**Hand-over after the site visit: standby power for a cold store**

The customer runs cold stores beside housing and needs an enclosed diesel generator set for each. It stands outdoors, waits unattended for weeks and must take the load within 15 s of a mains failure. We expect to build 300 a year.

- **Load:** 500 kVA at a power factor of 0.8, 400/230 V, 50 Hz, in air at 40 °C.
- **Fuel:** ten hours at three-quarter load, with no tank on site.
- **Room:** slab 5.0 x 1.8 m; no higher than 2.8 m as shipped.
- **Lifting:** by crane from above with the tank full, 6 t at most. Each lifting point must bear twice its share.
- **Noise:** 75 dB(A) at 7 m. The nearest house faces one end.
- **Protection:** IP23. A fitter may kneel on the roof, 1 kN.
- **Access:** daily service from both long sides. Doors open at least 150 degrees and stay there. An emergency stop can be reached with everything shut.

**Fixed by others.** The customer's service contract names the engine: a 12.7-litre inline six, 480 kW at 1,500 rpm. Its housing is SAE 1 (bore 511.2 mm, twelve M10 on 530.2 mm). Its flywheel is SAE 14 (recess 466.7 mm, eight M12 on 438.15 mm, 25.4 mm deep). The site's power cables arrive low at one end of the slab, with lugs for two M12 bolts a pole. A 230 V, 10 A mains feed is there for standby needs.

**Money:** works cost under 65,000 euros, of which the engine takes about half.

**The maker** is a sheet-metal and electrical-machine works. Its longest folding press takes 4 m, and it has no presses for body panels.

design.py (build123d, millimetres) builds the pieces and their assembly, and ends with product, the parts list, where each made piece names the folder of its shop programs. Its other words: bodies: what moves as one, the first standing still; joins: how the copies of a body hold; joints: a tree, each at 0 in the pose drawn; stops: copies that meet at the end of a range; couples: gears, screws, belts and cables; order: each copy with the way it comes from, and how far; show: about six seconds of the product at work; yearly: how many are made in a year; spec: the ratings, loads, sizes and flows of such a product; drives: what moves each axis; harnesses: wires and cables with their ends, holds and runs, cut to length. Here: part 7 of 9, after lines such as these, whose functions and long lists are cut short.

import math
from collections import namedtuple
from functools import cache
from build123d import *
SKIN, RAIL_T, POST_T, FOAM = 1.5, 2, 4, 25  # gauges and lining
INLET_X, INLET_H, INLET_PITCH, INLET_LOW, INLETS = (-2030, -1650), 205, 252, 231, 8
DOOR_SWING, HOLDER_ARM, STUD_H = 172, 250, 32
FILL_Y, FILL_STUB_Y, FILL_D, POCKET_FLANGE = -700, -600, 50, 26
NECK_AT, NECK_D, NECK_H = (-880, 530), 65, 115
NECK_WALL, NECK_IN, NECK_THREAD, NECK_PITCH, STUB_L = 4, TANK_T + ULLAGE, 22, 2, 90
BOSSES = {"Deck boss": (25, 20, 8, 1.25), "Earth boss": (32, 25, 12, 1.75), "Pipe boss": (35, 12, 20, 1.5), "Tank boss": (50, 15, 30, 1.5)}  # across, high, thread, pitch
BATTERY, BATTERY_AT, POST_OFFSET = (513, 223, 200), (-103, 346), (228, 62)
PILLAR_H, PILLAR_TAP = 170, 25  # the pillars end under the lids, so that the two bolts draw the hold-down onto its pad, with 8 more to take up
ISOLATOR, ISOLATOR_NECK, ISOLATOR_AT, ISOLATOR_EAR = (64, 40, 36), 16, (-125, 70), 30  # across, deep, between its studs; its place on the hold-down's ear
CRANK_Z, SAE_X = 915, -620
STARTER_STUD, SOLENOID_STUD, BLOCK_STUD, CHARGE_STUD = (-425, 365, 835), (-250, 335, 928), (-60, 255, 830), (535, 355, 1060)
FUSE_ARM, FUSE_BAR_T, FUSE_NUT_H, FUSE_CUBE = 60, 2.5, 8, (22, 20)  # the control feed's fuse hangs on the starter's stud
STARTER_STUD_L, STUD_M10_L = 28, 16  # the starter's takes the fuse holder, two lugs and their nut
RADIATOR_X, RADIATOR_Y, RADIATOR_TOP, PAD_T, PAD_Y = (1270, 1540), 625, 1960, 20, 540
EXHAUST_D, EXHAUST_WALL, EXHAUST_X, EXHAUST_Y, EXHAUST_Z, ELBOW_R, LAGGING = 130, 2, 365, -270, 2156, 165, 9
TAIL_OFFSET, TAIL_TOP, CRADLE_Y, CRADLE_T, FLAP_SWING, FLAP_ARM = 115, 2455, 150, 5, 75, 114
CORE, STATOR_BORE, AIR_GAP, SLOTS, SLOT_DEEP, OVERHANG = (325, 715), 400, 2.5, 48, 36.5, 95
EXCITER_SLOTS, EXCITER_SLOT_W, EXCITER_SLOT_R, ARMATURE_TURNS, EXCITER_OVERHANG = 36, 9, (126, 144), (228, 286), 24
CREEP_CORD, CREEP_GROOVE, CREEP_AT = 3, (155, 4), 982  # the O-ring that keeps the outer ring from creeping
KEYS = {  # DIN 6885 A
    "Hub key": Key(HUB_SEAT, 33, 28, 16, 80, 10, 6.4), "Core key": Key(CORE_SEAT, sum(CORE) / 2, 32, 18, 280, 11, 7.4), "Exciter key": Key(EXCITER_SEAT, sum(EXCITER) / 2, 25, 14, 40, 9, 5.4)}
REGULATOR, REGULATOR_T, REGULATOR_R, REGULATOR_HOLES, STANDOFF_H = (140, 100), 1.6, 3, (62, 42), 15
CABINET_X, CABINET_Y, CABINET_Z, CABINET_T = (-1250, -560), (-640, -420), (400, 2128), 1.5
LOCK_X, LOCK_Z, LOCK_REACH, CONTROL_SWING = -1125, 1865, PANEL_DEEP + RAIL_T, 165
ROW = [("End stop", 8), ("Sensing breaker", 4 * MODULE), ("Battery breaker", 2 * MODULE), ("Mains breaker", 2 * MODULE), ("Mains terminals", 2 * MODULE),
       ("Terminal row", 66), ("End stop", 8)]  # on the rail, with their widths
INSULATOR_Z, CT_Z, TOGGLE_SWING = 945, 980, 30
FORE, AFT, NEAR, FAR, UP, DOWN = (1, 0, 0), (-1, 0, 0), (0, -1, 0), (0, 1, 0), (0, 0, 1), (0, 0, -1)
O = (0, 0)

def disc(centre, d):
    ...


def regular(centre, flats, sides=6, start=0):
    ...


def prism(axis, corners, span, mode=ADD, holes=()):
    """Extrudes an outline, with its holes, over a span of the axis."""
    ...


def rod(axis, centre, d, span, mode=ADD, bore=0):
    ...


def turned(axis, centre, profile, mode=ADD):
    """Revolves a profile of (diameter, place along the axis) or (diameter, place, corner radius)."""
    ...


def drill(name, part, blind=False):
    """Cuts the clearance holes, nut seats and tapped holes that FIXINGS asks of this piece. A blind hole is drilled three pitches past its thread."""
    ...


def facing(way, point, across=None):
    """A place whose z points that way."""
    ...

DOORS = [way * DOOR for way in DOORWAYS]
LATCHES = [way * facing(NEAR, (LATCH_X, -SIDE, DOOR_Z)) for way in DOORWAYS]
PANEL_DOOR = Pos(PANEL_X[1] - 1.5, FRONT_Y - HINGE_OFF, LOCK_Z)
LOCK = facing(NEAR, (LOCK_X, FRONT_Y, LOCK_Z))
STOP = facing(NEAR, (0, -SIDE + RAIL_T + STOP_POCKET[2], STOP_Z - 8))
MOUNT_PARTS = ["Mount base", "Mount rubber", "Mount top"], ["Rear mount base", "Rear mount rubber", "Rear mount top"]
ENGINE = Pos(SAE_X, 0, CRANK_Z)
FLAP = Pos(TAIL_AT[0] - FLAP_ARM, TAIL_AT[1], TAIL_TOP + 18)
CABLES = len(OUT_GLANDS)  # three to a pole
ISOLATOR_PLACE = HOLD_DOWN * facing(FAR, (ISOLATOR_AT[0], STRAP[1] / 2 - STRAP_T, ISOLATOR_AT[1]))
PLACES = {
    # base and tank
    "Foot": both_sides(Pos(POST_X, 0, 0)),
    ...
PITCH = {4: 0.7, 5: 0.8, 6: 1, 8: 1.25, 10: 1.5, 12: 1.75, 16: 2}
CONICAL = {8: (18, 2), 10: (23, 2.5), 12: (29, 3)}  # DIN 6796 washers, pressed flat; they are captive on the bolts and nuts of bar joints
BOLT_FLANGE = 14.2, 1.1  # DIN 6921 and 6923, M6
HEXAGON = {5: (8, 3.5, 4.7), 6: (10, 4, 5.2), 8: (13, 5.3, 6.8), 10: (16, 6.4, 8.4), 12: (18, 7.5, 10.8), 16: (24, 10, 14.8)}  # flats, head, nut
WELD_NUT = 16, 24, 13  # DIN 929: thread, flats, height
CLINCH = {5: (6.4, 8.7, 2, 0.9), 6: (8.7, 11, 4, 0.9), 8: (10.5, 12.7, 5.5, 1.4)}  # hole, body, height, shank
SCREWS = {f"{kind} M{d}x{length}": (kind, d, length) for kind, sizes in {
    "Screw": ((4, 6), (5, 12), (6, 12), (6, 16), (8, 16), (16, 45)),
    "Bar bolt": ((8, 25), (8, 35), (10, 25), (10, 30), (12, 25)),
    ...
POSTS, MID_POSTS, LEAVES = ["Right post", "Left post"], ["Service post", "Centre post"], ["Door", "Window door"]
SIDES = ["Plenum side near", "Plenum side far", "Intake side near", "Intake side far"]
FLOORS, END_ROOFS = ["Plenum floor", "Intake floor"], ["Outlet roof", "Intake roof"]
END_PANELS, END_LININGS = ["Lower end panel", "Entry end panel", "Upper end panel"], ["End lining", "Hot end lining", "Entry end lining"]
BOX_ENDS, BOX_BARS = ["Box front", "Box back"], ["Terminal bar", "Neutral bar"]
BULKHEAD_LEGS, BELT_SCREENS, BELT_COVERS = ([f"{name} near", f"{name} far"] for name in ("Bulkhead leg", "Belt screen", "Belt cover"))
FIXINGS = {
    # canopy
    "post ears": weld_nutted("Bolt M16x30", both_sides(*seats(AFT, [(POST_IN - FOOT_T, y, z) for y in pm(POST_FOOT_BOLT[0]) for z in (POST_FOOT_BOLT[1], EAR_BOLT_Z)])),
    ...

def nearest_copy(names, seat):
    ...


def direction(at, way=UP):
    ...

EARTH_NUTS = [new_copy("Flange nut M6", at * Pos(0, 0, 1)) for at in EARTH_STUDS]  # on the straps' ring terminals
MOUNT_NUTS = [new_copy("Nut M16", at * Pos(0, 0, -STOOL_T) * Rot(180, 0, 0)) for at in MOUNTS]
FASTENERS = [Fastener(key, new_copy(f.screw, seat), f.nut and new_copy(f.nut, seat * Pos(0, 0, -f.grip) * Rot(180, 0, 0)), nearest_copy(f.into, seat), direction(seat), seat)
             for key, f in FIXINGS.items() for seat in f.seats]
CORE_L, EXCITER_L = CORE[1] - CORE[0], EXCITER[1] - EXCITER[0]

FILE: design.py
def make_bar_bolt(d, length):
    across, t = CONICAL[d]
    with BuildPart() as bolt:
        turned("Z", O, [(0, -length), (d, -length), (d, 0), (across, 0), (across, t), (0, t)])
        prism("Z", regular(O, HEXAGON[d][0]), (t, t + HEXAGON[d][1]))
    return bolt.part


def collared_nut(d, across, t):
    with BuildPart() as nut:
        rod("Z", O, across, (0, t), bore=d)
        prism("Z", regular(O, HEXAGON[d][0]), (t, t + HEXAGON[d][2]), holes=[disc(O, d)])
    return nut.part


def make_bar_nut(d):
    return collared_nut(d, *CONICAL[d])


def make_flange_nut():
    return collared_nut(6, *BOLT_FLANGE)


def make_clinch_nut(d):
    hole, body, high, shank = CLINCH[d]
    with BuildPart() as nut:
        turned("Z", O, [(d, -shank), (hole, -shank), (hole, 0), (body, 0), (body, high), (d, high)])
    return nut.part


def make_earth_stud():
    with BuildPart() as stud:
        rod("Z", O, 6, (0, 15))
    return stud.part


def pillar(name, flats, high):
    _, d, length = SCREWS[name]
    with BuildPart() as part:
        prism("Z", regular(O, flats), (0, high))
        rod("Z", O, d, (-length, 0))
        drill(name, part)
    return part.part


def make_standoff():
    return pillar("Standoff", 7, STANDOFF_H)


def make_strap_pillar():
    return pillar("Strap pillar", 13, PILLAR_H)


def copies(name, piece):
    return [at * piece for at in PLACES[name]]


# ---------------------------------------------------------------- the pieces
GREY, DARK_GREY, BLACK, GUARD_BLACK, RED = (f"{colour} paint" for colour in ("#8f959e", "#55524e", "#2a2928", "#3b3a36", "#e2361c"))
BRIGHT, ZINC, RUBBER, PLASTIC, PALE, LINING = "stainless steel", "zinc steel", "black rubber", "black plastic", "light grey plastic", "#1b1b1c foam"
S235, GALVANISED, DC01, STAINLESS, EPDM, NBR = "mild steel S235", "galvanised steel DX51D", "steel DC01", "stainless steel 304", "rubber EPDM", "rubber NBR"
MADE = [  # material, finish, pieces
    ("structural steel S355", GREY, ["Foot", "Lifting lug"]),
    (S235, GREY, ["Tank pan", "Tank deck", "Front stool", "Stool leg", "Stool web", "Rear stool", "Separator bracket", "Heater bracket", "Radiator pad", "Cabinet stand", "Battery stop",
                  *BOSSES, "Tie bar", "Cock bracket", "Filler neck", "Filler spigot", "Filler stub", "Battery strap", *POSTS, "Post cap", "Rail end plate", "Hatch kerb"]),
    (S235, "steel", ["Tank baffle", "Step baffle", "Silencer baffle", "Silencer tube", "Frame key"]),
    (S235, ZINC, ["Post shim", "Latch cam"]),
    (S235, BLACK, ["Rib cleat", "Silencer shell", "Silencer end", "Silencer top", "Silencer inlet", "Tail pipe", "Silencer cradle", "Exhaust guide", "Exhaust arm", "Arm plate"]),
    (S235, GUARD_BLACK, ["Shroud lug", "Barrel", "Barrel flange", "Barrel ring", "Saddle", "Foot web", "Sole plate", "Lifting eye", "Board ledge", "Cabinet floor", "Cabinet tie bar"]),
    (GALVANISED, GREY, ["Sill rail", "Roof rail", *MID_POSTS, "Roof panel", "Roof rib", "Cover strip", "Roof hatch", *SIDES, *FLOORS, *END_ROOFS, "Louvre cheek", "Louvre blade",
                        "Rodent screen", *END_PANELS, *LEAVES, "Door stile"]),
    (GALVANISED, DARK_GREY, ["Corner cap", "Stop bezel", "Filler bezel"]),
    (GALVANISED, BLACK, ["Stop pocket", "Filler pocket", "Bulkhead", *BULKHEAD_LEGS, "Spreader", "Rear header", "Portal leg", "Portal leg far"]),
    (GALVANISED, ZINC, ["Outlet screen", "Mounting plate", "Breaker plate"]),
    (DC01, GUARD_BLACK, ["Shroud", "Shroud bottom", "Shroud top", "Fan guard", "Fan screen", "Guard side", *BELT_SCREENS, *BELT_COVERS, "Guard floor", "Inlet cover", *BOX_ENDS, "Box side",
                         "Box hood", "Cabinet", "Cabinet top", "Cabinet partition", "Cabinet front", "Control door stop", "Control door", "Breaker cover"]),
    (STAINLESS, BRIGHT, ["Charge pipe", "Charge bead", "Tie lug", "Top water pipe", "Bottom water pipe", "Water bead", "Heater nipple", "Exhaust riser", "Exhaust pipe", "Anchor lug"]),
    (STAINLESS, BLACK, ["Hot charge pipe"]),
    ("aluminium 5052-H32", "aluminium", ["Rating plate", "Entry plate", "Gland plate", "Rotor fan shroud"]),
    ("aluminium 5052-H32", GUARD_BLACK, ["Gland panel"]),
    ("aluminium 6063-T6", "aluminium", ["Coil wedge"]),
    ("aluminium A356", "aluminium", ["Rotor fan"]),
    ("cast iron", RED, ["Adapter"]),
    ("cast iron", GUARD_BLACK, ["End bracket"]),
    ("steel C45", "steel", ["Shaft", "Hub"]),
    ("spring steel", "blackened steel", ["Coupling disc"]),
    ("electrical steel M400-50A", "steel", ["Stator core", "Rotor core", "Exciter stator core", "Exciter rotor core"]),
    ("copper winding", "copper", ["Stator winding", "Field coil", "Exciter stator winding", "Exciter rotor winding"]),
    ("copper", "copper", ["Damper plate", "Damper bar"]),
    ("copper ETP", "tin", [*BOX_BARS, "Line bar", "Load bar", "Earth bar"]),
    ("GPO-3 laminate", "#9c2f24 plastic", ["Terminal board"]),
    ("FR4", "green plastic", ["Regulator board"]),
    ("acrylic", "clear", ["Window pane"]),
    (EPDM, RUBBER, ["Bulkhead seal", "Bulkhead top seal", "Window gasket", "Battery pad"]),
    ("foam", LINING, [*(name for name in PLACES if name.endswith("lining")), "Hatch gasket"]),
]
TWINS = {"Heater bracket": "Separator bracket"}


def point(at, offset=(0, 0, 0)):
    return [round(v, 3) + 0.0 for v in (at * Pos(offset)).position]


def thread(male, d, span, pitch=None, at=Location()):
    return {"male": male, "d": d, "pitch": pitch or PITCH[d], "from": point(at, (0, 0, span[0])), "to": point(at, (0, 0, span[1]))}


def tapped_threads(name):
    """The threads that FIXINGS asks of this piece, in its own coordinates."""
    screws = [(FIXINGS[f.fixing], f.seat) for f in FASTENERS if f.host == f"{name}-1" and not f.nut]
    return [thread(False, SCREWS[f.screw][1], (-f.grip, -f.grip - f.tapped), at=PLACES[name][0].inverse() * seat) for f, seat in screws]


def sold(title, *parts):
    """The parts of one bought unit: name, material, finish and grams of each."""
    return {name: {"bought": title, "material": material, "finish": finish, "grams": grams} for name, material, finish, grams in parts}


def standard_screw(name):
    kind, d, length = SCREWS[name]
    grams = round(d**2 * (length + d) / 150)
    if kind == "Bar bolt":
        return sold(f"hexagon bolt M{d} x {length} with a captive conical washer DIN 6796", (name, "steel, class 8.8", ZINC, grams))
    if kind == "Flange bolt":
        return sold(f"flanged hexagon bolt DIN 6921 M{d} x {length}, with locking patch", (name, "steel, class 8.8", ZINC, grams))
    if kind == "Exhaust bolt":
        return sold(f"hexagon bolt M{d} x {length}, heat-resisting steel 1.4980, 650 C, with anti-seize paste", (name, "stainless steel 1.4980", BRIGHT, grams))
    if kind == "Screw" and d >= 8:
        return sold(f"{'flanged ' * (d == 8)}button head socket screw M{d} x {length}, zinc flake, with locking patch", (name, "steel, class 10.9", DARK_GREY, grams))
    return {name: {"bought": f"{'ISO7380' if kind == 'Screw' else 'ISO4017'} M{d}x{length} with locking patch"}}


FINE, GLAND_D, PANEL_THREAD = 1.5, 32, 22  # the pitch of plugs, glands and panel nuts; their threads
THREADS = {
    **{name: thread(False, d, (high, 0), pitch) for name, (_, high, d, pitch) in BOSSES.items() if not tapped_threads(name)},
    **dict.fromkeys(("Tank vent", "Level sender", "Drain plug"), thread(True, BOSSES["Tank boss"][2], (0, -14), FINE)),
    "Dip pipe": thread(True, BOSSES["Pipe boss"][2], (12, 1), FINE),
    "Engine": thread(True, 10, (0, STARTER_STUD_L), at=ENGINE.inverse() * facing(FAR, STARTER_STUD)), "Feed fuse": thread(False, 10, (FUSE_NUT_H, 0)),
    "Filler neck": thread(True, NECK_D, (NECK_H, NECK_H - NECK_THREAD), NECK_PITCH), "Tank cap": thread(False, NECK_D, (-18, 0), NECK_PITCH),
    "Filler stub": thread(True, FILL_D, (STUB_L, STUB_L - NECK_THREAD), NECK_PITCH), "Filler cap": thread(False, FILL_D, (-18, 0), NECK_PITCH),
    **dict.fromkeys(("Mount base", "Rear mount base"), thread(True, 16, (0, -26))),
    "Drain cock": thread(True, PANEL_THREAD, (0, -14), FINE), "Lock housing": thread(True, PANEL_THREAD, (0, 1 - LOCK_REACH), FINE),
    **dict.fromkeys(("Drain cock nut", "Lock nut", "Isolator nut"), thread(False, PANEL_THREAD, (0, 5), FINE)), "Isolator": thread(True, PANEL_THREAD, (0, ISOLATOR_NECK), FINE),
    "Stop button body": thread(True, PANEL_THREAD, (0, -13), FINE), "Stop button nut": thread(False, PANEL_THREAD, (-RAIL_T, -RAIL_T - 6), FINE),
    "Cable gland": thread(True, GLAND_D, (0, -10), FINE), "Gland nut": thread(False, GLAND_D, (0, 7), FINE),
    "Flange nut M6": thread(False, 6, (BOLT_FLANGE[1] + HEXAGON[6][2], 0)), "Weld nut M16": thread(False, 16, (WELD_NUT[2], 0)), "Clinch nut M8": thread(False, 8, (CLINCH[8][2], -CLINCH[8][3])),
    **{f"Bar nut M{d}": thread(False, d, (CONICAL[d][1] + HEXAGON[d][2], 0)) for d in (8, 10)},
    **{name: thread(True, d, (0, -length)) for name, (kind, d, length) in SCREWS.items() if kind not in ("Bolt", "Tie") and (kind != "Screw" or d >= 8)},
}
BOUGHT = [
    # base and tank
    sold("fuel dip pipe 12, with a sealed adaptor M20 x 1.5", ("Dip pipe", "steel", ZINC, 170)),
    sold("tank breather M30 x 1.5 on a riser, with a sealing ring", ("Tank vent", "steel", ZINC, 1600)),
    sold("fuel level sender 10 to 180 ohm, M30 x 1.5, with a sealing ring", ("Level sender", STAINLESS, BRIGHT, 350)),
    sold("drain plug M30 x 1.5, with a sealing ring", ("Drain plug", "steel", ZINC, 165)),
    sold("fuel cap M65 x 2, with an NBR seal", ("Tank cap", "PA6-GF30", PLASTIC, 120)),
    sold("fuel cap M50 x 2, with an NBR seal", ("Filler cap", "PA6-GF30", PLASTIC, 85)),
    *(sold(f"anti-vibration mount 150 x 55, M16, {shore} Shore A, {kg} kg", (base, "steel", ZINC, 600), (rubber, NBR, RUBBER, 950), (top, "steel", ZINC, 650))
      for (base, rubber, top), shore, kg in zip(MOUNT_PARTS, (45, 60), (800, 1600))),
    sold("large washer ISO 7093 M16", ("Mount washer", "steel", ZINC, 41)),
    sold("lead-acid starter battery 12 V 180 Ah, in a polypropylene case", ("Battery", "PP", PLASTIC, 45000)),
    sold("battery post clamp +, crimped, for 70 mm2", ("Plus clamp", "brass", "tin", 190)),
    sold("battery post clamp -, crimped, for 70 mm2", ("Minus clamp", "brass", "tin", 190)),
    sold("battery isolator 24 V 300 A, 1500 A cranking, with detents and a key that comes out", ("Isolator", "PA6-GF30", PLASTIC, 260), ("Isolator key", "PA6", "red plastic", 12),
         ("Isolator nut", "steel", ZINC, 10)),
    sold("terminal fuse 30 A 58 V, 5 kA at 32 V, on a copper holder with a captive nut M10", ("Feed fuse", "copper", PLASTIC, 90)),
    sold("diesel filter and water separator, 340 L/h", ("Separator head", "aluminium", "aluminium", 1100), ("Separator can", "steel", "#1668c8 paint", 900),
         ("Separator bowl", "PA12", "#b9a36a plastic", 200)),
    *(sold(f"fuel hose 12, ISO 7840, {use}", (name, NBR, RUBBER, 170)) for name, use in (("Suction hose", "suction"), ("Feed hose", "feed"), ("Return hose", "return"))),
    sold("fuel filler hose 50", ("Filler hose", NBR, RUBBER, 520)),
    sold("oil hose 16", ("Oil drain hose", NBR, RUBBER, 130)),
    *(sold(f"coolant hose 16, {use}", (name, EPDM, RUBBER, 160)) for name, use in (("Coolant drain hose", "drain"), ("Heater feed hose", "feed"), ("Heater riser hose", "riser"))),
    sold("bulkhead ball valve, bore 12, with hose tails", ("Drain cock", "brass", "brass", 290), ("Drain cock lever", "steel", RED, 52), ("Drain cock nut", "brass", "brass", 10)),
    sold("coolant heater 230 V 1500 W, with thermostat and thermal cut-out", ("Jacket heater", "aluminium", "aluminium", 2400)),
    *(sold(f"hose clip {size}, stainless", (name, STAINLESS, BRIGHT, grams)) for name, size, grams in (
        ("Fuel clamp", "16 to 25", 14), ("Drain clamp", "20 to 32", 14), ("Heater clamp", "20 to 32", 14), ("Filler clamp", "60 to 63", 70), ("Water clamp", "68 to 73", 75),
        ("Charge clamp", "104 to 112", 180), ("Duct clamp", "131 to 139", 100))),
    # canopy
    sold("emergency stop button 22 mm, IP66, latching, sprung, with two opening contacts 24 V 6 A", ("Stop button body", "PA6-GF30", PLASTIC, 15), ("Stop button head", "PA6", "red plastic", 20),
         ("Stop button nut", "PA6-GF30", PLASTIC, 2), ("Stop button contacts", "PA6-GF30", PLASTIC, 30)),
    sold("welded wire screen, wire 2, gap 12, cut to size", ("Outlet mesh", GALVANISED, GREY, 3500)),
    sold("steel grating, bars 50 x 3 at 46, made to size with an opening for the tail pipe", ("Outlet grating", S235, GREY, 29700)),
    sold("snap-in recessed grip 100 x 50", ("Grip", "PA6", PLASTIC, 45)),
    sold("push-on edge seal with a bulb, joined to a ring", ("Door seal", EPDM, RUBBER, 800)),
    sold("surface hinge 110 x 65, stainless pin", ("Hinge frame leaf", "zinc", DARK_GREY, 240), ("Hinge door leaf", "zinc", DARK_GREY, 200)),
    sold("flush quarter-turn latch, key locking, with a folding T handle, detents and a gasket", ("Latch dish", STAINLESS, BRIGHT, 380), ("Latch handle", STAINLESS, BRIGHT, 260)),
    sold("door holder stud M6", ("Holder stud", "steel", DARK_GREY, 55)),
    sold("door holder socket, rubber cup on a steel stud M6, 150 N", ("Holder socket", EPDM, RUBBER, 60)),
    # engine, cooling, exhaust
    sold("diesel engine, inline six, 12.7 L, 480 kW at 1500 rpm, SAE 1 and 14, with its 24 V starter, relay, charging alternator 100 A and control unit",
         ("Engine", "cast iron", RED, 790000), ("Crankshaft", "steel", RED, 170000), ("Engine foot", "cast iron", BLACK, 1700), ("Turbocharger", "cast iron", BLACK, 55000),
         ("Heat shield", STAINLESS, BRIGHT, 8000), ("Engine filter", "steel", "white paint", 1400), ("Engine control unit", "aluminium", "aluminium", 1800),
         ("Engine hose", NBR, RUBBER, 70), ("Sensor lead", "PVC", PALE, 20), ("Sensor plug", "PA6-GF30", PLASTIC, 15), ("Charging alternator", "aluminium", "aluminium", 4000),
         ("Charging stator", "steel", "brass", 450), ("Charging pulley", "steel", BLACK, 1300), ("Fan pulley", "cast iron", RED, 11000), ("Belt", EPDM, RUBBER, 250)),
    sold("belt-driven pusher fan impeller 965, eight blades", ("Fan", "PA6-GF30", "#d9d6cc plastic", 5500)),
    sold("air cleaner 13 in, with element, dust valve and bands", ("Air cleaner", "PP", PLASTIC, 9000), ("Cleaner clip", "spring steel", ZINC, 11)),
    sold("air intake elbow 120", ("Air duct", EPDM, RUBBER, 850)),
    sold("cooling pack 300 kW: radiator, charge cooler and expansion tank", ("Radiator", "aluminium", BLACK, 125000), ("Charge cooler", "aluminium", "aluminium", 35000)),
    sold("silicone hump hose 100", ("Hump hose", "silicone", "#e2611c rubber", 380)),
    sold("silicone hose 100", ("Charge hose", "silicone", "#e2611c rubber", 200)),
    sold("silicone hump hose 100, aramid plies, 250 C", ("Hot hump hose", "silicone", RUBBER, 380)),
    sold("silicone hose 100, aramid plies, 250 C", ("Hot charge hose", "silicone", RUBBER, 200)),
    sold("coolant hose 60", ("Water hose", EPDM, RUBBER, 120)),
    sold("twin exhaust bellows 130, 15 of axial and 10 of lateral travel, flanged, with its gasket", ("Exhaust bellows", STAINLESS, "blackened steel", 4300)),
    sold("weld elbow 130 x 2, radius 165", ("Exhaust elbow", STAINLESS, BRIGHT, 1650)),
    sold("axial exhaust bellows 130, with a weld end and a V-band flange, 20 of travel", ("Expansion joint", STAINLESS, BRIGHT, 1750)),
    sold("V-band weld flange 158, for pipe 140", ("Inlet flange", S235, BLACK, 540)),
    sold("V-band gasket 158, graphite on a stainless core, 650 C", ("Exhaust gasket", "graphite", "blackened steel", 15)),
    sold("V-band clip 158, stainless, with a T-bolt; it spreads to go over the flanges", ("Coupling clamp", STAINLESS, BRIGHT, 300)),
    sold("glass fibre exhaust tape, 750 C", ("Exhaust lagging", "fabric", "#a8987a fabric", 2500)),
    sold("exhaust band clip 140, stainless", ("Exhaust clamp", STAINLESS, BRIGHT, 130)),
    sold("counterweighted rain cap 170, with its band clip", ("Rain cap collar", "steel", ZINC, 420), ("Rain cap flap", "steel", ZINC, 500)),
    # alternator
    sold("rotating rectifier, six diodes 70 A 1200 V and a varistor, on a steel sleeve", ("Rectifier", "steel", "aluminium", 2600)),
    *(sold(f"set of {count} slot wedges, {long} long, glass epoxy, class H", (name, "pultruded GRP", "#b9a36a plastic", grams))
      for name, count, long, grams in (("Stator wedges", SLOTS, CORE_L, 1440), ("Exciter wedges", EXCITER_SLOTS, EXCITER_L, 92))),
    sold("sealed deep groove ball bearing 70 x 150 x 35 (6314-2RS)", ("Bearing inner ring", "bearing steel 100Cr6", "steel", 1150), ("Bearing outer ring", "bearing steel 100Cr6", "steel", 1400)),

    sold("circlip DIN 471 70 x 2.5", ("Circlip", "spring steel", "blackened steel", 22)),
    {"Creep ring": {"bought": f"ORING {CREEP_GROOVE[0] - 2 * CREEP_CORD}x{CREEP_CORD}"}},
    *(sold(f"parallel key DIN 6885 A {k.wide} x {k.high} x {k.long}", (name, "steel C45", "steel", round(k.wide * k.high * k.long / 135))) for name, k in KEYS.items()),
    sold("tubular cable lug 120 mm2, M10, tinned", ("Cable lug", "copper", "tin", 65)),
    sold("cable gland M32 x 1.5, for 11 to 21", ("Cable gland", "PA6", PLASTIC, 28)),
    sold("gland lock nut M32 x 1.5", ("Gland nut", "PA6", PLASTIC, 6)),
    # cabinet
    sold("grommet 16 for a hole of 25", ("Grommet", EPDM, RUBBER, 5)),
    sold("earth terminal rail 10 x 12, 21 ways", ("Earth rail", "brass", "brass", 390)),
    sold("self-adhesive cable tie mount 28", ("Tie mount", "PA6", PLASTIC, 2)),
    sold("self-adhesive rubber buffer 20", ("Door buffer", EPDM, RUBBER, 8)),
    sold("quarter-turn cabinet lock, key locking, with a wing knob and detents", ("Lock housing", "zinc", "chrome", 45), ("Lock insert", "zinc", BLACK, 60), ("Lock nut", "steel", ZINC, 10)),
    sold("generator set controller 24 V 8 W, with CAN, protected outputs, and inputs for 400 V and 5 A", ("Controller", "PC", PLASTIC, 800)),
    sold("battery charger 230 V to 24 V 10 A, fused", ("Battery charger", "aluminium", "aluminium", 900)),
    sold("DIN rail 35 x 7.5", ("Hat rail", "steel", ZINC, 140)),
    sold("DIN rail end stop", ("End stop", "PA6", PALE, 10)),
    sold("miniature circuit breaker, 4 poles, 400 V, C2, 10 kA", ("Sensing breaker", "PA6", PALE, 480)),
    sold("miniature circuit breaker, 2 poles, 60 V DC, C16", ("Battery breaker", "PA6", PALE, 240)),
    sold("residual current circuit breaker, 2 poles, 230 V, C10, 30 mA", ("Mains breaker", "PA6", PALE, 240)),
    sold("DIN rail terminals 4 mm2, 6 ways: L, N and four PE", ("Mains terminals", "PA6", PALE, 70)),
    sold("DIN rail terminals 4 mm2, 11 ways, bridged 1 to 7 and 2 to 8", ("Terminal row", "PA6", PALE, 120)),
    sold("moulded-case circuit breaker, 4 poles, 800 A, 50 kA, with voltage taps and a 24 V undervoltage release", ("Breaker", "PBT-GF30", PALE, 17000), ("Breaker toggle", "PA6-GF30", PLASTIC, 80)),
    sold("bar insulator 50, M10, 1000 V, glass polyester with brass inserts", ("Bar insulator", "BMC", "#9c2f24 plastic", 170)),
    sold("current transformer 800/5 A for a bar 40 x 10, with its clip", ("Current transformer", "PC", PLASTIC, 350)),
    # fasteners
    *(standard_screw(name) for name, (kind, _, _) in SCREWS.items() if kind not in ("Holder", "Standoff")),
    {"Nut M16": {"bought": "ISO4032 M16"}},
    sold("serrated flange lock nut DIN 6923 M6", ("Flange nut M6", "steel, class 8", ZINC, 3)),
    {f"Clinch nut M{d}": {"bought": f"CLINCH M{d}"} for d in (5, 6)},
    {"Earth stud": {"bought": "STUD M6x15"}},
    sold("self-clinching nut M8", ("Clinch nut M8", ZINC, ZINC, 4)),
    sold("weld nut DIN 929 M16", ("Weld nut M16", S235, GREY, 29)),
    *(sold(f"hexagon nut M{d} with a captive conical washer DIN 6796", (f"Bar nut M{d}", "steel, class 8", ZINC, grams)) for d, grams in ((8, 8), (10, 17))),
    sold("hexagon standoff M4 x 15, male and female", ("Standoff", "brass", "brass", 5)),
    sold(f"hexagon pillar M8 x {PILLAR_H}, male and female", ("Strap pillar", "steel", ZINC, 190)),
]
SPRINGY = ["Belt", "Circlip", "Coupling clamp", "Exhaust lagging"]
LISTED = {name: {"folder": TWINS.get(name, name).lower().replace(" ", "_"), "material": material, "finish": finish} for material, finish, names in MADE for name in names}
LISTED |= {name: entry for unit in BOUGHT for name, entry in unit.items()}


def piece_entry(name):
    threads = tapped_threads(name) + ([THREADS[name]] if name in THREADS else [])
    return LISTED[name] | ({"threads": threads} if threads else {}) | ({"flexible": True} if name in SPRINGY else {})


PIECES = {name: piece_entry(name) for name in PLACES}


# ---------------------------------------------------------------- what holds what
def each(*names):
    """The copies of these pieces; a name with a number stands for itself."""
    return [copy for name in names for copy in ([f"{name}-{k + 1}" for k in range(len(PLACES[name]))] if name in PLACES else [name])]


def numbered(name, *numbers):
    return [f"{name}-{k}" for k in numbers]


def place_of(copy):
    name, k = copy.rsplit("-", 1)
    return PLACES[name][int(k) - 1]


def join(kind, host, *names):
    return [[copy, host, kind] for copy in each(*names)]


def in_turn(kind, names, hosts):
    """The copies are dealt out to the hosts in equal shares."""
    guests, hosts = each(*names), each(*hosts)
    return [[copy, hosts[k * len(hosts) // len(guests)], kind] for k, copy in enumerate(guests)]


def on_nearest(kind, hosts, *names):
    return [[copy, nearest_copy(hosts, place_of(copy)), kind] for copy in each(*names)]


DOOR_LEAVES, DOOR_NAMES = each(*LEAVES), ["near front", "far front", "far rear", "near rear"]
HINGE_STILES = each("Door stile")[::2]
HOSES = [  # each with the two spigots that it is pushed onto, and its two clips
    ("Suction hose-1", ["Dip pipe-1", "Separator head-1"], numbered("Fuel clamp", 1, 2)),
    ("Feed hose-1", ["Separator head-1", "Engine-1"], numbered("Fuel clamp", 3, 4)),
    ("Return hose-1", ["Engine-1", "Dip pipe-2"], numbered("Fuel clamp", 5, 6)),
    ("Oil drain hose-1", ["Engine-1", "Drain cock-1"], numbered("Drain clamp", 1, 2)),
    ("Coolant drain hose-1", ["Radiator-1", "Drain cock-2"], numbered("Drain clamp", 3, 4)),
    ("Heater feed hose-1", ["Heater nipple-1", "Jacket heater-1"], numbered("Heater clamp", 1, 2)),
    ("Heater riser hose-1", ["Jacket heater-1", "Engine-1"], numbered("Heater clamp", 3, 4)),
    ("Filler hose-1", each("Filler spigot", "Filler stub"), each("Filler clamp")),
    ("Air duct-1", ["Air cleaner-1", "Turbocharger-1"], each("Duct clamp")),
    ("Hump hose-1", ["Charge pipe-1", "Charge cooler-1"], numbered("Charge clamp", 1, 2)),
    ("Hot hump hose-1", ["Hot charge pipe-1", "Charge cooler-1"], numbered("Charge clamp", 3, 4)),
    ("Charge hose-1", ["Charge pipe-1", "Engine-1"], numbered("Charge clamp", 5, 6)),
    ("Hot charge hose-1", ["Hot charge pipe-1", "Turbocharger-1"], numbered("Charge clamp", 7, 8)),
    *((f"Water hose-{k + 1}", [f"{('Top', 'Bottom')[k // 2]} water pipe-1", ("Engine-1", "Radiator-1")[k % 2]], numbered("Water clamp", 2 * k + 1, 2 * k + 2)) for k in range(4)),
]
JOINS = [
    *([f.nut, f.host, "weld" if f.nut.startswith("Weld") else "press"] for f in FASTENERS if f.nut and f.host),
    *(j for hose, spigots, clips in HOSES for j in [[hose, spigot, "press"] for spigot in spigots] + join("clamp", hose, *clips)),
    # base and tank
    *join("weld", "Tank pan-1", "Foot", "Tank deck", "Tank baffle", "Step baffle", "Tank boss-3"),
    *(["Tank deck-1", copy, "weld"] for copy in each(
        "Tank baffle", "Step baffle", "Front stool", "Stool leg", "Stool web", "Rear stool", "Radiator pad", "Cabinet stand", "Battery stop", "Deck boss",
        "Earth boss-1", "Earth boss-2", "Tie bar-1", "Cock bracket", "Filler neck", "Filler spigot", "Pipe boss", "Tank boss-1", "Tank boss-2")),
    *on_nearest("weld", ["Front stool"], "Stool leg", "Stool web", "Separator bracket", "Heater bracket"),
    *in_turn("weld", ["Stool web"], ["Stool leg"]),
    *on_nearest("clamp", ["Battery"], "Plus clamp", "Minus clamp"),
    *join("glue", "Battery strap-1", "Battery pad"),
    # canopy
    *on_nearest("weld", POSTS, "Post cap"),
    *on_nearest("glue", POSTS, "Post lining"),
    *on_nearest("press", POSTS, *each("Earth stud")[:8:2]),
    *in_turn("weld", ["Rail end plate"], ["Roof rail"]),
    *in_turn("glue", ["Rail lining"], ["Roof rail"]),
    *in_turn("glue", ["Service post lining", "Centre post lining"], MID_POSTS),
    *join("glue", "Service post-1", "Rating plate"),
    *join("weld", "Service post-1", "Tie bar-2"),
    *join("weld", "Filler pocket-1", "Filler stub"),
    *(j for leg in each(*BULKHEAD_LEGS) for j in join("weld", leg, "Bulkhead", "Spreader")),
    *in_turn("glue", ["Bulkhead seal", "Bulkhead top seal"], [*BULKHEAD_LEGS, "Bulkhead"]),
    *join("weld", "Rear header-1", "Portal leg", "Portal leg far"),
    *in_turn("weld", ["Rib cleat"], ["Rear header", "Bulkhead"]),
    *join("weld", "Roof panel-1", "Roof rib", "Hatch kerb"),
    *join("glue", "Roof panel-1", "Roof lining", "Hatch roof lining"),
    *in_turn("glue", ["Rib lining", "Hatch gasket", "Intake roof lining", "Plenum lining"], ["Roof rib", "Hatch kerb", "Intake roof", *SIDES[:2]]),
    *join("weld", "Outlet roof-1", "Outlet mesh", "Outlet grating"),
    *in_turn("weld", ["Louvre cheek"], SIDES[2:]),
    *(j for cheeks in (each("Louvre cheek")[::2], each("Louvre cheek")[1::2]) for name in ("Louvre blade", "Rodent screen") for j in in_turn("weld", [name], cheeks)),
    *in_turn("glue", ["Blade lining"], ["Louvre blade"]),
    *on_nearest("glue", END_PANELS, *END_LININGS),
    *in_turn("snap", ["Grip"], END_PANELS),
    # doors
    *in_turn("weld", ["Door stile"], LEAVES),
    *in_turn("press", each("Earth stud")[1:8:2], HINGE_STILES),
    *in_turn("glue", ["Door lining", "Window door lining"], LEAVES),
    *in_turn("glue", ["Door seal"], LEAVES),
    *join("glue", "Window gasket-1", "Window door", "Window pane"),
    # cooling and exhaust
    *join("weld", "Shroud-1", "Shroud bottom", "Shroud top"),
    *join("weld", "Shroud top-1", "Shroud lug"),
    *on_nearest("weld", ["Charge pipe", "Hot charge pipe"], "Charge bead", "Tie lug"),
    *on_nearest("weld", ["Top water pipe", "Bottom water pipe"], "Water bead", "Heater nipple"),
    *in_turn("weld", ["Exhaust riser", "Exhaust elbow", "Exhaust pipe", "Expansion joint"], ["Exhaust bellows", "Exhaust riser", "Exhaust elbow", "Exhaust pipe"]),
    *join("linked", "Exhaust pipe-1", "Exhaust lagging"),
    *in_turn("weld", ["Anchor lug", "Arm plate", "Exhaust arm", "Inlet flange"], ["Exhaust pipe", "Exhaust arm", "Exhaust guide", "Silencer inlet"]),
    *in_turn("clamp", ["Exhaust clamp", "Rain cap collar"], ["Exhaust lagging", "Tail pipe"]),
    *(["Coupling clamp-1", flange, "clamp"] for flange in each("Expansion joint", "Inlet flange")),
    *join("weld", "Silencer shell-1", "Silencer end", "Silencer top", "Silencer baffle", "Silencer inlet", "Silencer cradle"),
    *in_turn("weld", ["Silencer tube", "Tail pipe"], ["Silencer baffle", "Silencer top"]),
    # alternator
    *join("weld", "Barrel-1", "Barrel flange", "Barrel ring", "Saddle", "Foot web", "Lifting eye", *BOX_ENDS, "Earth boss-3", "Frame key"),
    *in_turn("weld", ["Saddle"], ["Sole plate"]),
    *in_turn("weld", ["Foot web", "Earth boss-4", "Board ledge"], ["Sole plate", "Sole plate-2", *BOX_ENDS]),
    *join("press", "Barrel-1", "Stator core"),
    *in_turn("glue", ["Stator winding", "Exciter stator winding", "Exciter rotor winding"], ["Stator core", "Exciter stator core", "Exciter rotor core"]),  # by their varnish
    *in_turn("glue", ["Stator wedges", "Exciter wedges"], ["Stator core", "Exciter rotor core"]),
    *join("weld", "Rotor fan-1", "Rotor fan shroud"),
    *join("glue", "Rotor core-1", "Field coil"),
    *(j for wedges in (each("Coil wedge")[:4], each("Coil wedge")[4:]) for j in in_turn("glue", wedges, ["Field coil"])),
    *(j for plate in each("Damper plate") for j in join("weld", plate, "Damper bar")),
    *join("press", "Shaft-1", "Rotor core", "Rectifier", "Exciter rotor core", "Bearing inner ring", "Hub"),
    *join("snap", "Shaft-1", "Circlip"),
    # cabinet
    *join("weld", "Cabinet-1", "Cabinet floor", "Cabinet top", "Cabinet partition", "Cabinet tie bar", "Cabinet front"),
    *join("weld", "Cabinet front-1", "Control door stop"),
    *join("snap", "Cabinet partition-1", "Grommet"),
    *join("glue", "Cabinet-1", *numbered("Tie mount", 1, 4, 5, 6)),
    *join("glue", "Control door-1", "Tie mount-2", "Door buffer"),
    *join("glue", "Terminal board-1", "Tie mount-3"),
    *join("press", "Control door-1", "Earth stud-9"),
    *join("snap", "Hat rail-1", *dict(ROW)),
    *in_turn("clamp", ["Current transformer"], each("Load bar")[:3]),
]

# ---------------------------------------------------------------- what moves
QUARTER, STOP_STROKE, RPM, TORQUE = 90, 5, 1500, 3056
ROTOR = [*each("Crankshaft", "Coupling disc", "Hub", "Shaft", *KEYS, "Rotor fan", "Rotor core", "Damper plate", "Damper bar", "Coil wedge", "Field coil", "Rectifier",
               "Exciter rotor core", "Exciter rotor winding", "Exciter wedges", "Rotor fan shroud", "Bearing inner ring", "Circlip")]
MOVING = {
    "rotor": ROTOR, "fan": each("Fan pulley", "Fan"), "charging pulley": each("Charging pulley"),
    **{f"{side} door": [leaf, lining, f"Door seal-{k}", f"Latch dish-{k}", f"Earth stud-{2 * k}", EARTH_NUTS[2 * k - 1],
                        *numbered("Door stile", 2 * k - 1, 2 * k), *numbered("Hinge door leaf", 2 * k - 1, 2 * k), *each("Window gasket", "Window pane") * (k == 4)]
       for k, (side, leaf, lining) in enumerate(zip(DOOR_NAMES, DOOR_LEAVES, each("Door lining", "Window door lining")), 1)},
    **{f"{side} latch": [f"Latch handle-{k}", f"Latch cam-{k}"] for k, side in enumerate(DOOR_NAMES, 1)},
    "control door": each("Control door", "Hinge door leaf-9", "Hinge door leaf-10", "Controller", "Lock housing", "Lock nut", "Door buffer", "Tie mount-2", "Earth stud-9", EARTH_NUTS[8]),
    "control lock": each("Lock insert", "Latch cam-5"),
    "breaker toggle": each("Breaker toggle"), "stop button": each("Stop button head"), "rain flap": each("Rain cap flap"),
    "oil cock": ["Drain cock lever-1"], "coolant cock": ["Drain cock lever-2"], "isolator": each("Isolator key"),
}
BODIES = {"frame": ["Tank pan-1"]} | {body: [*parts, *(copy for f in FASTENERS if f.host in parts for copy in (f.screw, f.nut) if copy)] for body, parts in MOVING.items()}


def hinge(name, at, way=UP, swing=None, on="frame", **more):
    return {"name": name, "type": "hinge", "on": on, "moves": name, "at": point(at), "axis": direction(at, way), **({"range": [0, swing]} if swing else {}), **more}


JOINTS = [
    hinge("rotor", ENGINE, AFT),
    hinge("fan", PLACES["Fan pulley"][0], AFT),
    hinge("charging pulley", PLACES["Charging pulley"][0], AFT),
    *(hinge(f"{side} door", at, UP, DOOR_SWING, after={f"{side} latch": QUARTER}, holds_by="hand") for side, at in zip(DOOR_NAMES, DOORS)),
    *(hinge(f"{side} latch", at, UP, QUARTER, f"{side} door", holds_by=[f"Latch dish-{k}", f"Latch handle-{k}"]) for k, (side, at) in enumerate(zip(DOOR_NAMES, LATCHES), 1)),
    hinge("control door", PANEL_DOOR, UP, CONTROL_SWING, after={"near rear latch": QUARTER, "near rear door": DOOR_SWING, "control lock": QUARTER}, holds_by="hand"),
    hinge("control lock", LOCK, UP, QUARTER, "control door", holds_by=["Lock housing-1", "Lock insert-1"]),
    hinge("breaker toggle", PLACES["Breaker toggle"][0], AFT, TOGGLE_SWING, holds_by=["Breaker-1", "Breaker toggle-1"]),
    hinge("stop button", STOP, DOWN, STOP_STROKE, holds_by=["Stop button body-1", "Stop button head-1"], type="slide"),
    hinge("isolator", ISOLATOR_PLACE, UP, QUARTER, holds_by=["Isolator-1", "Isolator key-1"]),
    hinge("rain flap", FLAP, NEAR, FLAP_SWING, holds_by="load"),
    *(hinge(name, at, UP, QUARTER, holds_by=[f"Drain cock-{k}", f"Drain cock lever-{k}"]) for k, (name, at) in enumerate(zip(("oil cock", "coolant cock"), PLACES["Drain cock lever"]), 1)),
]
STOPS = [
    *({"joint": f"{side} door", "at": DOOR_SWING, "between": [f"Holder stud-{k}", nearest_copy(["Holder socket"], at)]} for k, (side, at) in enumerate(zip(DOOR_NAMES, DOORS), 1)),
    {"joint": "control door", "at": CONTROL_SWING, "between": ["Door buffer-1", "Service post-1"]},
    {"joint": "rain flap", "at": 0, "between": ["Rain cap flap-1", "Tail pipe-1"]},
    {"joint": "rain flap", "at": FLAP_SWING, "between": ["Rain cap flap-1", "Rain cap collar-1"]},
]
COUPLES = [{"follows": body, "drive": "rotor", "between": [MOVING[body][0], "Crankshaft-1"], "belt": "Belt-1"} for body in ("fan", "charging pulley")]
SHOW = [
    {"move": {f"{side} latch": QUARTER for side in DOOR_NAMES}, "seconds": 0.5},
    {"move": {f"{side} door": DOOR_SWING for side in DOOR_NAMES}, "seconds": 1.5},
    {"move": {"rotor": 360, "rain flap": FLAP_SWING}, "seconds": 1},
    {"move": {"rotor": 1080, "breaker toggle": TOGGLE_SWING}, "seconds": 1, "steady": True},
    {"move": {"rotor": 2520}, "seconds": 2, "steady": True},
]


# ---------------------------------------------------------------- order of assembly
def put(way, travel, *names):
    return [{"put": each(*names), "from": list(way), "travel": travel}]


def one_by_one(way, travel, *names):
    return [step for copy in each(*names) for step in put(way, travel, copy)]


def led(name, *path):
    return [{"put": each(name), "path": [[round(v, 1) for v in move] for move in path]}]


def in_place(how, *names):
    return [{"put": each(*names), "in_place": how}]


def by_ways(travel, pairs):
    """One step for each way from which these copies come."""
    ways = dict.fromkeys(tuple(way) for _, way in pairs)
    return [step for way in ways for step in put(way, travel, *(copy for copy, other in pairs if tuple(other) == way))]


def behind(way):
    return [0.0 - v for v in way]


def captive_nuts(host):
    return by_ways(3, [(f.nut, behind(f.way)) for f in FASTENERS if f.nut and f.host == host])


def inboard(p, far):
    return 0, -far if p.Y > 0 else far, 0


CRAMPED = {  # the way out for a screw or nut at p, once it is off its thread, where that is not straight
    **dict.fromkeys(("frame", "flywheel", "alternator feet", "lugs", "cams"), lambda p: []),
    "housing": lambda p: [Vector(0, p.Y, p.Z - CRANK_Z).normalized() * 120],
    "gland panel": lambda p: [(-60, 0, 0), (0, 0, 250)],
    "radiator": lambda p: [(-200, 0, 0), (0, 0, 150), inboard(p, -200)] if p.X < sum(RADIATOR_X) / 2 else [],
    "bellows": lambda p: [(0, -20, 0)] if p.Y < EXHAUST_Y else [],
    "earth bar": lambda p: [(60, 0, 0), (0, 0, 40), (0, -250, 0)] if p.X > CABINET_X[0] + 1 else [],
    "cabinet": lambda p: [(0, 0, 130), (math.copysign(100, sum(CABINET_X) / 2 - p.X), 0, 0), (0, -250, 0)],
    "rail ends": lambda p: [inboard(p, 100)],
    "battery strap": lambda p: [(0, 80, 0), (0, 0, 50), (0, 400, 0)] if p.Y < BATTERY_AT[1] else [(0, 0, 50), (0, 400, 0)],
    "cradles": lambda p: [(40, 0, 0)] if p.Z < EXHAUST_Z else [],
    "intake": lambda p: [(60, 0, 0), inboard(p, 100)],
}


def driven(fixing, travel, pairs):
    if fixing not in CRAMPED:
        return by_ways(travel, pairs)
    ways = [(copy, way, CRAMPED[fixing](place_of(copy).position)) for copy, way in pairs]
    return [step for copy, way, more in ways for step in (led(copy, Vector(way) * travel, *more) if more else put(way, travel, copy))]


def screws(*fixings, into=None, travel=0):
    """The screws of these fixings, all or those that go into these copies, and then their loose nuts."""
    steps = []
    for key in fixings:
        found, length = [f for f in FASTENERS if f.fixing == key and (not into or f.host in into)], SCREWS[FIXINGS[key].screw][2]
        steps += driven(key, travel or length + 1, [(f.screw, f.way) for f in found])
        steps += driven(key, travel or length + 1 - FIXINGS[key].grip, [(f.nut, behind(f.way)) for f in found if f.nut and not f.host])
    return steps


def group(name, first, *more):
    """A sub-assembly, built aside on its first copy once that has its captive nuts; those that go into it are built before it."""
    steps = [{"put": first if isinstance(first, list) else [first]}, *captive_nuts(first), *(step for steps in more for step in steps)]
    return [*(s for s in steps if "group" in s), {"group": name, "steps": [s for s in steps if "group" not in s]}]


def fit(way, travel, first, *more, name=None):
    name = name or first.lower().replace("-", " ")
    return group(name, first, *more) + put(way, travel, f"@{name}")


def joined_to(host, *names):
    return [copy for copy in each(*names) if any(j[:2] == [copy, host] for j in JOINS)]


def outward(copy):
    return FAR if place_of(copy).position.Y > 0 else NEAR


def endward(copy):
    return FORE if place_of(copy).position.X > 0 else AFT


def glands(way, *numbers):
    return put(way, 12, *numbered("Cable gland", *numbers)) + put(behind(way), 12, *numbered("Gland nut", *numbers))


def clips_of(hose):
    return next(clips for other, _, clips in HOSES if other == hose)


def hose_steps(hose, *ways):
    """Its clips wait on the spigots, from these ways or along these paths, while it is pushed on."""
    return [step for clip, way in zip(clips_of(hose), ways) for step in (led(clip, *way) if isinstance(way, list) else put(way, 30, clip))] + in_place("threaded", hose)


def base_steps():
    return [
        {"put": each("Foot")}, *put(UP, 300, "Tank pan"), *put(UP, 300, "Tank baffle", "Step baffle"), *put(UP, 300, "Tank deck"), *put(DOWN, 20, "Tank boss-3"),
        *put(UP, 30, "Stool web", "Rear stool", "Radiator pad", "Battery stop", "Deck boss", "Earth boss-1", "Earth boss-2", "Tie bar-1", "Cock bracket", "Filler neck", "Filler spigot",
             "Pipe boss", "Tank boss-1", "Tank boss-2"),
        *put(UP, 260, "Stool leg"), *put(UP, 260, "Front stool"), *put(FAR, 20, "Separator bracket"), *put(NEAR, 20, "Heater bracket"),
        *fit(UP, 20, "Cabinet stand-1"), *fit(UP, 20, "Cabinet stand-2"),
        *put(UP, 280, "Dip pipe", "Tank vent", "Level sender", "Tank cap"), *put(DOWN, 20, "Drain plug"),
        *(step for parts in MOUNT_PARTS for k in (1, 2) for step in put(UP, 30, *(f"{name}-{k}" for name in parts))),
        *(step for nut in MOUNT_NUTS for step in led(nut, (0, 0, -22), inboard(place_of(nut).position, 120))), *screws("strap pillars", into=["Deck boss-1"]),
    ]


def rotor_steps():
    wedges = each("Coil wedge")
    return fit(
        FORE, 900, "Shaft-1", put(UP, 20, "Core key"),
        fit(AFT, 720, "Rotor core-1", put(FORE, 10, "Damper plate-1"), put(AFT, 10, "Damper plate-2"), put(AFT, 410, "Damper bar"), in_place("wound", "Field coil"),
            put(FORE, 180, *wedges[:4]), put(AFT, 180, *wedges[4:]), name="poles"),
        put(AFT, 240, "Rectifier"), put(UP, 20, "Exciter key"), fit(AFT, 170, "Exciter rotor core-1", in_place("wound", "Exciter rotor winding"), put(FORE, 90, "Exciter wedges"), name="exciter rotor"),
        put(AFT, 50, "Bearing inner ring", "Bearing outer ring"), put(AFT, 12, "Circlip"),
        put(UP, 20, "Hub key"), fit(FORE, 200, "Hub-1", fit(AFT, 10, "Rotor fan-1", put(AFT, 10, "Rotor fan shroud")), screws("rotor fan")), one_by_one(FORE, 12, *reversed(each("Coupling disc"))), screws("hub"), name="rotor")


def alternator_steps():
    lugs = each("Cable lug")
    return fit(
        AFT, 60, "Barrel-1", put(FORE, 40, "Barrel flange"), put(AFT, 30, "Barrel ring"), put(DOWN, 60, "Foot web"), put(FAR, 200, "Saddle-1", "Saddle-2"), put(NEAR, 200, "Saddle-3", "Saddle-4"),
        put(DOWN, 20, "Sole plate"), put(UP, 30, "Lifting eye", "Earth boss-3"), put(NEAR, 50, "Earth boss-4"),
        fit(UP, 220, "Box front-1", fit(AFT, 20, "Board ledge-1")), fit(UP, 220, "Box back-1", fit(FORE, 20, "Board ledge-2")),
        fit(FORE, 650, "Stator core-1", in_place("wound", "Stator winding"), put(FORE, 500, "Stator wedges"), name="stator"), put(direction(PLACES["Frame key"][0], FAR), 30, "Frame key"),
        rotor_steps(), put(FORE, 230, "Adapter"), screws("frame"),
        fit(AFT, 180, "End bracket-1", put(FORE, 40, "Creep ring"), fit(FORE, 50, "Exciter stator core-1", in_place("wound", "Exciter stator winding"), name="exciter stator"), screws("exciter")),
        screws("end bracket"), put(AFT, 10, "Inlet cover"), screws("inlet cover"),
        fit(UP, 280, "Terminal board-1", put(UP, 10, "Terminal bar", "Tie mount-3"), fit(UP, 10, "Neutral bar-1"), screws("terminal bars", "star point", "standoffs"), put(UP, 10, "Regulator board"), screws("regulator")),
        screws("terminal board"), fit(UP, 20, "Gland panel-1", glands(FORE, *range(1, CABLES + 1))), screws("gland panel"),
        put(NEAR, 10, *lugs[:CABLES]), put(FAR, 10, *lugs[CABLES:2 * CABLES]), screws("terminal lugs"), name="alternator")


def pipe_steps(pipe_copy, upright, *more):
    """A pipe goes onto the engine's stub with its beads, both its hoses and their clips."""
    hosed = [copy for hose, spigots, clips in HOSES if pipe_copy in spigots for copy in (hose, *clips)]
    ends = joined_to(pipe_copy, "Charge bead", "Water bead") + sorted(hosed, key=lambda copy: (place_of(copy).position - place_of(pipe_copy).position).length)
    return fit(behind(upright), 45, pipe_copy, *more, *(put(FORE if direction(place_of(copy))[0] else upright, 70, copy) for copy in ends))


def cooling_steps():
    return [
        *put(FORE, 60, "Fan"), *screws("fan"),
        *pipe_steps("Charge pipe-1", DOWN, put(FAR, 20, "Tie lug-1")), *pipe_steps("Hot charge pipe-1", DOWN, put(NEAR, 20, "Tie lug-2")),
        *pipe_steps("Top water pipe-1", DOWN), *pipe_steps("Bottom water pipe-1", UP, put(NEAR, 10, "Heater nipple")),
        *group("shroud", "Shroud-1", fit(DOWN, 30, "Shroud bottom-1"), put(UP, 30, "Shroud top"), put(UP, 10, "Shroud lug")),
        *fit(FORE, 250, each("Radiator", "Charge cooler"), put(AFT, 20, "@shroud"), screws("shroud"), fit(AFT, 60, "Fan guard-1"), name="cooling pack"),
        *screws("radiator", "hose tie"),
        *put(NEAR, 600, "Fan screen-1"), *put(FAR, 600, "Fan screen-2"), *screws("fan screens"),
        *group("guard floor", "Guard floor-1"), *led("@guard floor", (0, 0, -45), (80, 0, 0), (0, 1300, 0)), *screws("guard floor"),
        *(step for side, screen, cover in zip(each("Guard side"), each(*BELT_SCREENS), each(*BELT_COVERS)) for step in fit(
            outward(side), 600, side, *(fit(behind(outward(side)), 20, copy) for copy in (screen, cover)), screws("belt screens", "belt covers", into=[screen, cover]))),
        *screws("guards", "guard tabs"),
    ]


def hinge_steps(way, *numbers):
    return [step for k in numbers for step in put(way, 10, f"Hinge door leaf-{k}", f"Hinge frame leaf-{k}")]


def cabinet_steps():
    bars = each("Load bar")
    return fit(
        NEAR, 300, "Cabinet-1", fit(DOWN, 30, "Cabinet floor-1"), put(UP, 30, "Cabinet top"), put(NEAR, 230, "Cabinet partition", "Cabinet tie bar"),
        fit(NEAR, 30, "Cabinet front-1", put(FAR, 10, "Control door stop")),
        put(UP, 10, "Grommet"), put(AFT, 10, "Tie mount-1"), *(led(mount, (0, -20, 0), (100, 0, 0), (0, -250, 0)) for mount in numbered("Tie mount", 4, 5, 6)),
        glands(FAR, *range(CABLES + 1, 2 * CABLES + 1)), put(AFT, 10, "Gland plate"), screws("gland plate"),
        put(FORE, 12, f"Cable gland-{2 * CABLES + 2}"), led(f"Gland nut-{2 * CABLES + 2}", (-12, 0, 0), (-150, 0, 120), (0, -250, 0)),
        put(FAR, 12, f"Cable gland-{2 * CABLES + 1}"), led(f"Gland nut-{2 * CABLES + 1}", (0, -12, 0), (-100, 0, -100), (0, -250, 0)), put(NEAR, 250, "Earth rail"), screws("earth rail"),
        fit(NEAR, 250, "Breaker plate-1", put(NEAR, 10, "Bar insulator", "Breaker", "Breaker toggle"), screws("insulator feet", "breaker"),
            *(fit(NEAR, 110, bar, put(UP, 100, transformer)) for bar, transformer in zip(bars, each("Current transformer"))), put(NEAR, 110, bars[3], "Line bar"),
            screws("insulator heads", "load pads", "line pads"), name="breaker"),
        screws("breaker plate"), led("Earth bar", (0, -55, 0), (100, 0, 0), (0, -250, 0)), screws("earth bar"), put(AFT, 10, *each("Cable lug")[2 * CABLES:]), screws("line lugs"),
        fit(NEAR, 250, "Mounting plate-1", put(NEAR, 10, "Hat rail", "Battery charger"), screws("hat rail", "charger"), one_by_one(NEAR, 15, *dict(ROW))), screws("mounting plate"),
        name="cabinet")


def control_door_steps():
    """The lock's cam goes on through the controller's opening."""
    opening = PLACES["Controller"][0].position - LOCK.position
    cam_bolt = next(f.screw for f in FASTENERS if f.host == "Lock insert-1")
    return [
        *fit(NEAR, 60, "Control door-1", put(NEAR, 16, "Earth stud-9"), put(FAR, 15, EARTH_NUTS[8]), put(NEAR, 10, "Door buffer"), put(FAR, 10, "Tie mount-2"),
             put(NEAR, 30, "Lock housing", "Lock insert"), put(FAR, 30, "Lock nut"), hinge_steps(NEAR, 9, 10), screws("control door leaves")), *screws("control frame leaves"),
        *(step for copy in ("Latch cam-5", cam_bolt) for step in led(copy, (0, 30, 0), opening, (0, -150, 0))),
        *put(NEAR, 50, "Controller"), *screws("controller"), *put(NEAR, 60, "Breaker cover"), *screws("breaker cover"),
    ]


def post_steps(post):
    inward, (stud,) = behind(outward(post)), joined_to(post, "Earth stud")
    return fit(outward(post), 150, post, put(inward, 100, *joined_to(post, "Post cap")), put(endward(post), 16, stud),
               put(behind(endward(post)), 15, EARTH_NUTS[each("Earth stud").index(stud)]), put(inward, 100, *joined_to(post, "Post lining")))


def frame_steps():
    return [
        *(step for post in each(*POSTS) for step in post_steps(post)), *screws("post ears"), *by_ways(100, [(shim, outward(shim)) for shim in each("Post shim")]), *screws("post feet"),
        *by_ways(20, [(lug, outward(lug)) for lug in each("Lifting lug")]), *screws("lugs"),
        *(step for rail in each("Sill rail") for step in fit(outward(rail), 100, rail)), *screws("sills"),
        *fit(UP, 50, "Service post-1", put(FORE, 10, "Tie bar-2"), put(NEAR, 10, "Rating plate", "Stop bezel", "Filler bezel"),
             fit(FAR, 20, "Stop pocket-1", put(NEAR, 60, "Stop button body", "Stop button head"), put(FAR, 15, "Stop button nut"), put(FAR, 10, "Stop button contacts")),
             fit(FAR, 20, "Filler pocket-1", put(DOWN, 50, "Filler stub"), put(UP, 20, "Filler cap")), screws("stop pocket", "filler pocket"), put(FAR, 130, "Service post lining")),
        *fit(UP, 50, "Centre post-1", put(NEAR, 100, "Centre post lining")), *screws("centre feet"), *hose_steps("Filler hose-1", UP, [(0, 0, -30), (0, 150, 0)]),
        *(step for rail in each("Roof rail") for step in fit(outward(rail), 100, rail, by_ways(15, [(plate, endward(plate)) for plate in joined_to(rail, "Rail end plate")]),
                                                             put(behind(outward(rail)), 100, *joined_to(rail, "Rail lining")))),
        *screws("rail ends", "centre heads", "inner jambs", "outer jambs"),
        *fit(FORE, 350, "Bulkhead-1", put(NEAR, 20, "Bulkhead leg near"), put(FAR, 20, "Bulkhead leg far"), fit(FORE, 60, "Spreader-1"),
             put(AFT, 10, "Rib cleat-2", "Bulkhead seal"), put(AFT, 10, "Bulkhead top seal")),
        *one_by_one(FORE, 30, "Coupling clamp", "Exhaust gasket"),
        *fit(FORE, 150, "Silencer shell-1", fit(DOWN, 780, "Silencer baffle-1", put(UP, 100, "Silencer tube-1")), fit(DOWN, 440, "Silencer baffle-2", put(UP, 100, "Silencer tube-2")),
             put(AFT, 180, "Silencer inlet"), put(UP, 20, "Silencer top"), put(UP, 900, "Tail pipe"), put(DOWN, 20, "Silencer end"), put(AFT, 80, "Silencer cradle", "Inlet flange"), name="silencer"),
        *screws("cradles"),
        *fit(AFT, 100, "Rear header-1", put(DOWN, 10, "Portal leg", "Portal leg far"), put(FORE, 10, "Rib cleat-1")),
    ]


def louvre_steps(side, bank):
    """The linings go in through the openings once the welded bank is coated."""
    inward, blades = behind(outward(side)), slice(bank * INLETS, (bank + 1) * INLETS)
    at = PLACES["Blade lining"][bank * INLETS]
    path = [[round(far * v, 1) for v in direction(at, way)] for way, far in ((DOWN, 100), (NEAR, 560))]
    return fit(AFT, 100, side, put(inward, 10, *joined_to(side, "Louvre cheek")), put(inward, 400, *each("Louvre blade")[blades]), put(inward, 10, f"Rodent screen-{bank + 1}"),
               [{"put": each("Blade lining")[blades], "path": path}])


def cladding_steps():
    return [
        *(step for side in each(*SIDES[:2]) for step in fit(FORE, 100, side, put(behind(outward(side)), 100, *joined_to(side, "Plenum lining")))), *screws("plenum"),
        *(step for bank, side in enumerate(each(*SIDES[2:])) for step in louvre_steps(side, bank)), *screws("intake"),
        *fit(DOWN, 80, "Plenum floor-1"), *fit(DOWN, 80, "Intake floor-1"), *screws("floors"),
    ]


def roof_steps():
    return [
        *fit(UP, 150, "Roof panel-1", put(DOWN, 10, "Roof rib"), put(UP, 10, "Hatch kerb"), put(DOWN, 70, "Rib lining"), put(DOWN, 100, "Roof lining", "Hatch roof lining"),
             put(UP, 10, "Hatch gasket"), put(UP, 10, "Roof hatch"), screws("hatch")), *screws("roof sides"),
        *fit(UP, 270, "Outlet roof-1", put(DOWN, 10, "Outlet mesh"), put(DOWN, 60, "Outlet grating")), *fit(UP, 200, "Intake roof-1", put(DOWN, 10, "Intake roof lining")), *screws("end roofs"),
        *put(UP, 10, "Cover strip"), *screws("roof ends"), *put(UP, 40, "Rain cap collar", "Rain cap flap"),
        *(step for panel in each(*END_PANELS) for step in fit(endward(panel), 40, panel, put(endward(panel), 30, *joined_to(panel, "Grip")),
                                                              put(behind(endward(panel)), 40, *joined_to(panel, *END_LININGS)))),
        *put(AFT, 10, "Entry plate"), *screws("entry"),
        *screws("end panels", "end sills"), *put(UP, 80, *each("Corner cap")[:4]), *put(DOWN, 80, *each("Corner cap")[4:]), *screws("top caps", "low cap sides", "low cap ends", "holder sockets"),
    ]


def door_steps(k, leaf):
    way, inward = outward(leaf), behind(outward(leaf))
    window = one_by_one(way, 10, "Window gasket", "Window pane") if leaf.startswith("Window") else []
    return fit(way, 120, leaf, put(inward, 80, *joined_to(leaf, "Door stile")), put(behind(endward(leaf)), 16, f"Earth stud-{2 * k}"), put(endward(leaf), 15, EARTH_NUTS[2 * k - 1]),
               put(inward, 80, *joined_to(leaf, "Door lining", "Window door lining")), put(inward, 10, f"Door seal-{k}"), window,
               put(way, 100, f"Latch dish-{k}", f"Latch handle-{k}"), hinge_steps(way, 2 * k - 1, 2 * k), screws("window", "latches", "door leaves", "holder studs", into=[leaf]))


ENGINE_PARTS = [name for name, entry in PIECES.items() if entry.get("bought") == PIECES["Engine"]["bought"]]
ROUND_THE_COCK = [(0, 50, 0), (100, 0, 0), (0, -200, 0)]
ORDER = [
    *base_steps(),
    *put(UP, 300, *ENGINE_PARTS), *put(UP, 10, "Mount washer-1", "Mount washer-2"), *screws("engine feet"),
    *alternator_steps(), *screws("housing"), *screws("flywheel", travel=70), *one_by_one(UP, 10, "Mount washer-3", "Mount washer-4"), *screws("alternator feet", "bonds"),
    *put(NEAR, 400, "Outlet screen-1"), *put(FAR, 400, "Outlet screen-2"), *screws("outlet screens"),
    *cooling_steps(),
    *fit(AFT, 40, "Air duct-1", put(FAR, 40, "Duct clamp-1"), put(FORE, 40, "Duct clamp-2")), *put(FAR, 60, "Air cleaner", "Cleaner clip"), *screws("air cleaner"),
    *fit(UP, 20, "Exhaust bellows-1", one_by_one(UP, 250, "Exhaust riser", "Exhaust clamp", "Exhaust elbow"), put(FORE, 10, "Exhaust pipe"), put(FORE, 880, "Anchor lug"),
         fit(FORE, 60, "Exhaust guide-1", one_by_one(AFT, 10, "Exhaust arm", "Arm plate")), screws("anchor"), put(FORE, 10, "Expansion joint"),
         in_place("wound", "Exhaust lagging"), name="exhaust"), *screws("bellows"),
    *(step for battery in each("Battery") for step in led(battery, (0, 0, 100), (0, 480, 0))), *screws("strap pillars", into=["Deck boss-2"]),
    *group("hold-down", "Battery strap-1", put(DOWN, 10, "Battery pad"), put(NEAR, 30, "Isolator"), put(FAR, 20, "Isolator nut"), put(FAR, 20, "Isolator key")),
    *led("@hold-down", (0, 0, 22), (0, 400, 0)), *screws("battery strap"), *put(FAR, 30, "Feed fuse"),
    *put(FAR, 60, "Separator head", "Separator can", "Separator bowl"), *screws("separator"), *put(NEAR, 60, "Jacket heater"), *screws("heater"),
    *(step for k in (1, 2) for step in put(NEAR, 60, f"Drain cock-{k}", f"Drain cock lever-{k}")), *put(FAR, 50, "Drain cock nut-1"), *led("Drain cock nut-2", *ROUND_THE_COCK),
    *hose_steps("Suction hose-1", UP, AFT), *hose_steps("Feed hose-1", AFT, DOWN), *hose_steps("Return hose-1", DOWN, UP), *hose_steps("Oil drain hose-1", NEAR, FAR),
    *hose_steps("Coolant drain hose-1", [(-330, 0, 0), (0, -300, 0)], ROUND_THE_COCK), *hose_steps("Heater feed hose-1", NEAR, FORE), *hose_steps("Heater riser hose-1", UP, NEAR),
    *cabinet_steps(), *screws("cabinet"), *put(UP, 25, "Plus clamp", "Minus clamp"),
    *put(NEAR, 30, "Box side-1"), *put(FAR, 30, "Box side-2"), *screws("box sides"), *put(UP, 220, "Box hood"), *screws("box hood"),
    *frame_steps(), *control_door_steps(), *cladding_steps(),
    *(step for k, leaf in enumerate(DOOR_LEAVES, 1) for step in door_steps(k, leaf)), *screws("frame leaves"),
    *by_ways(60, [(cam, behind(outward(cam))) for cam in each("Latch cam")[:4]]), *screws("cams", into=each("Latch handle"), travel=60),
    *roof_steps(),
]
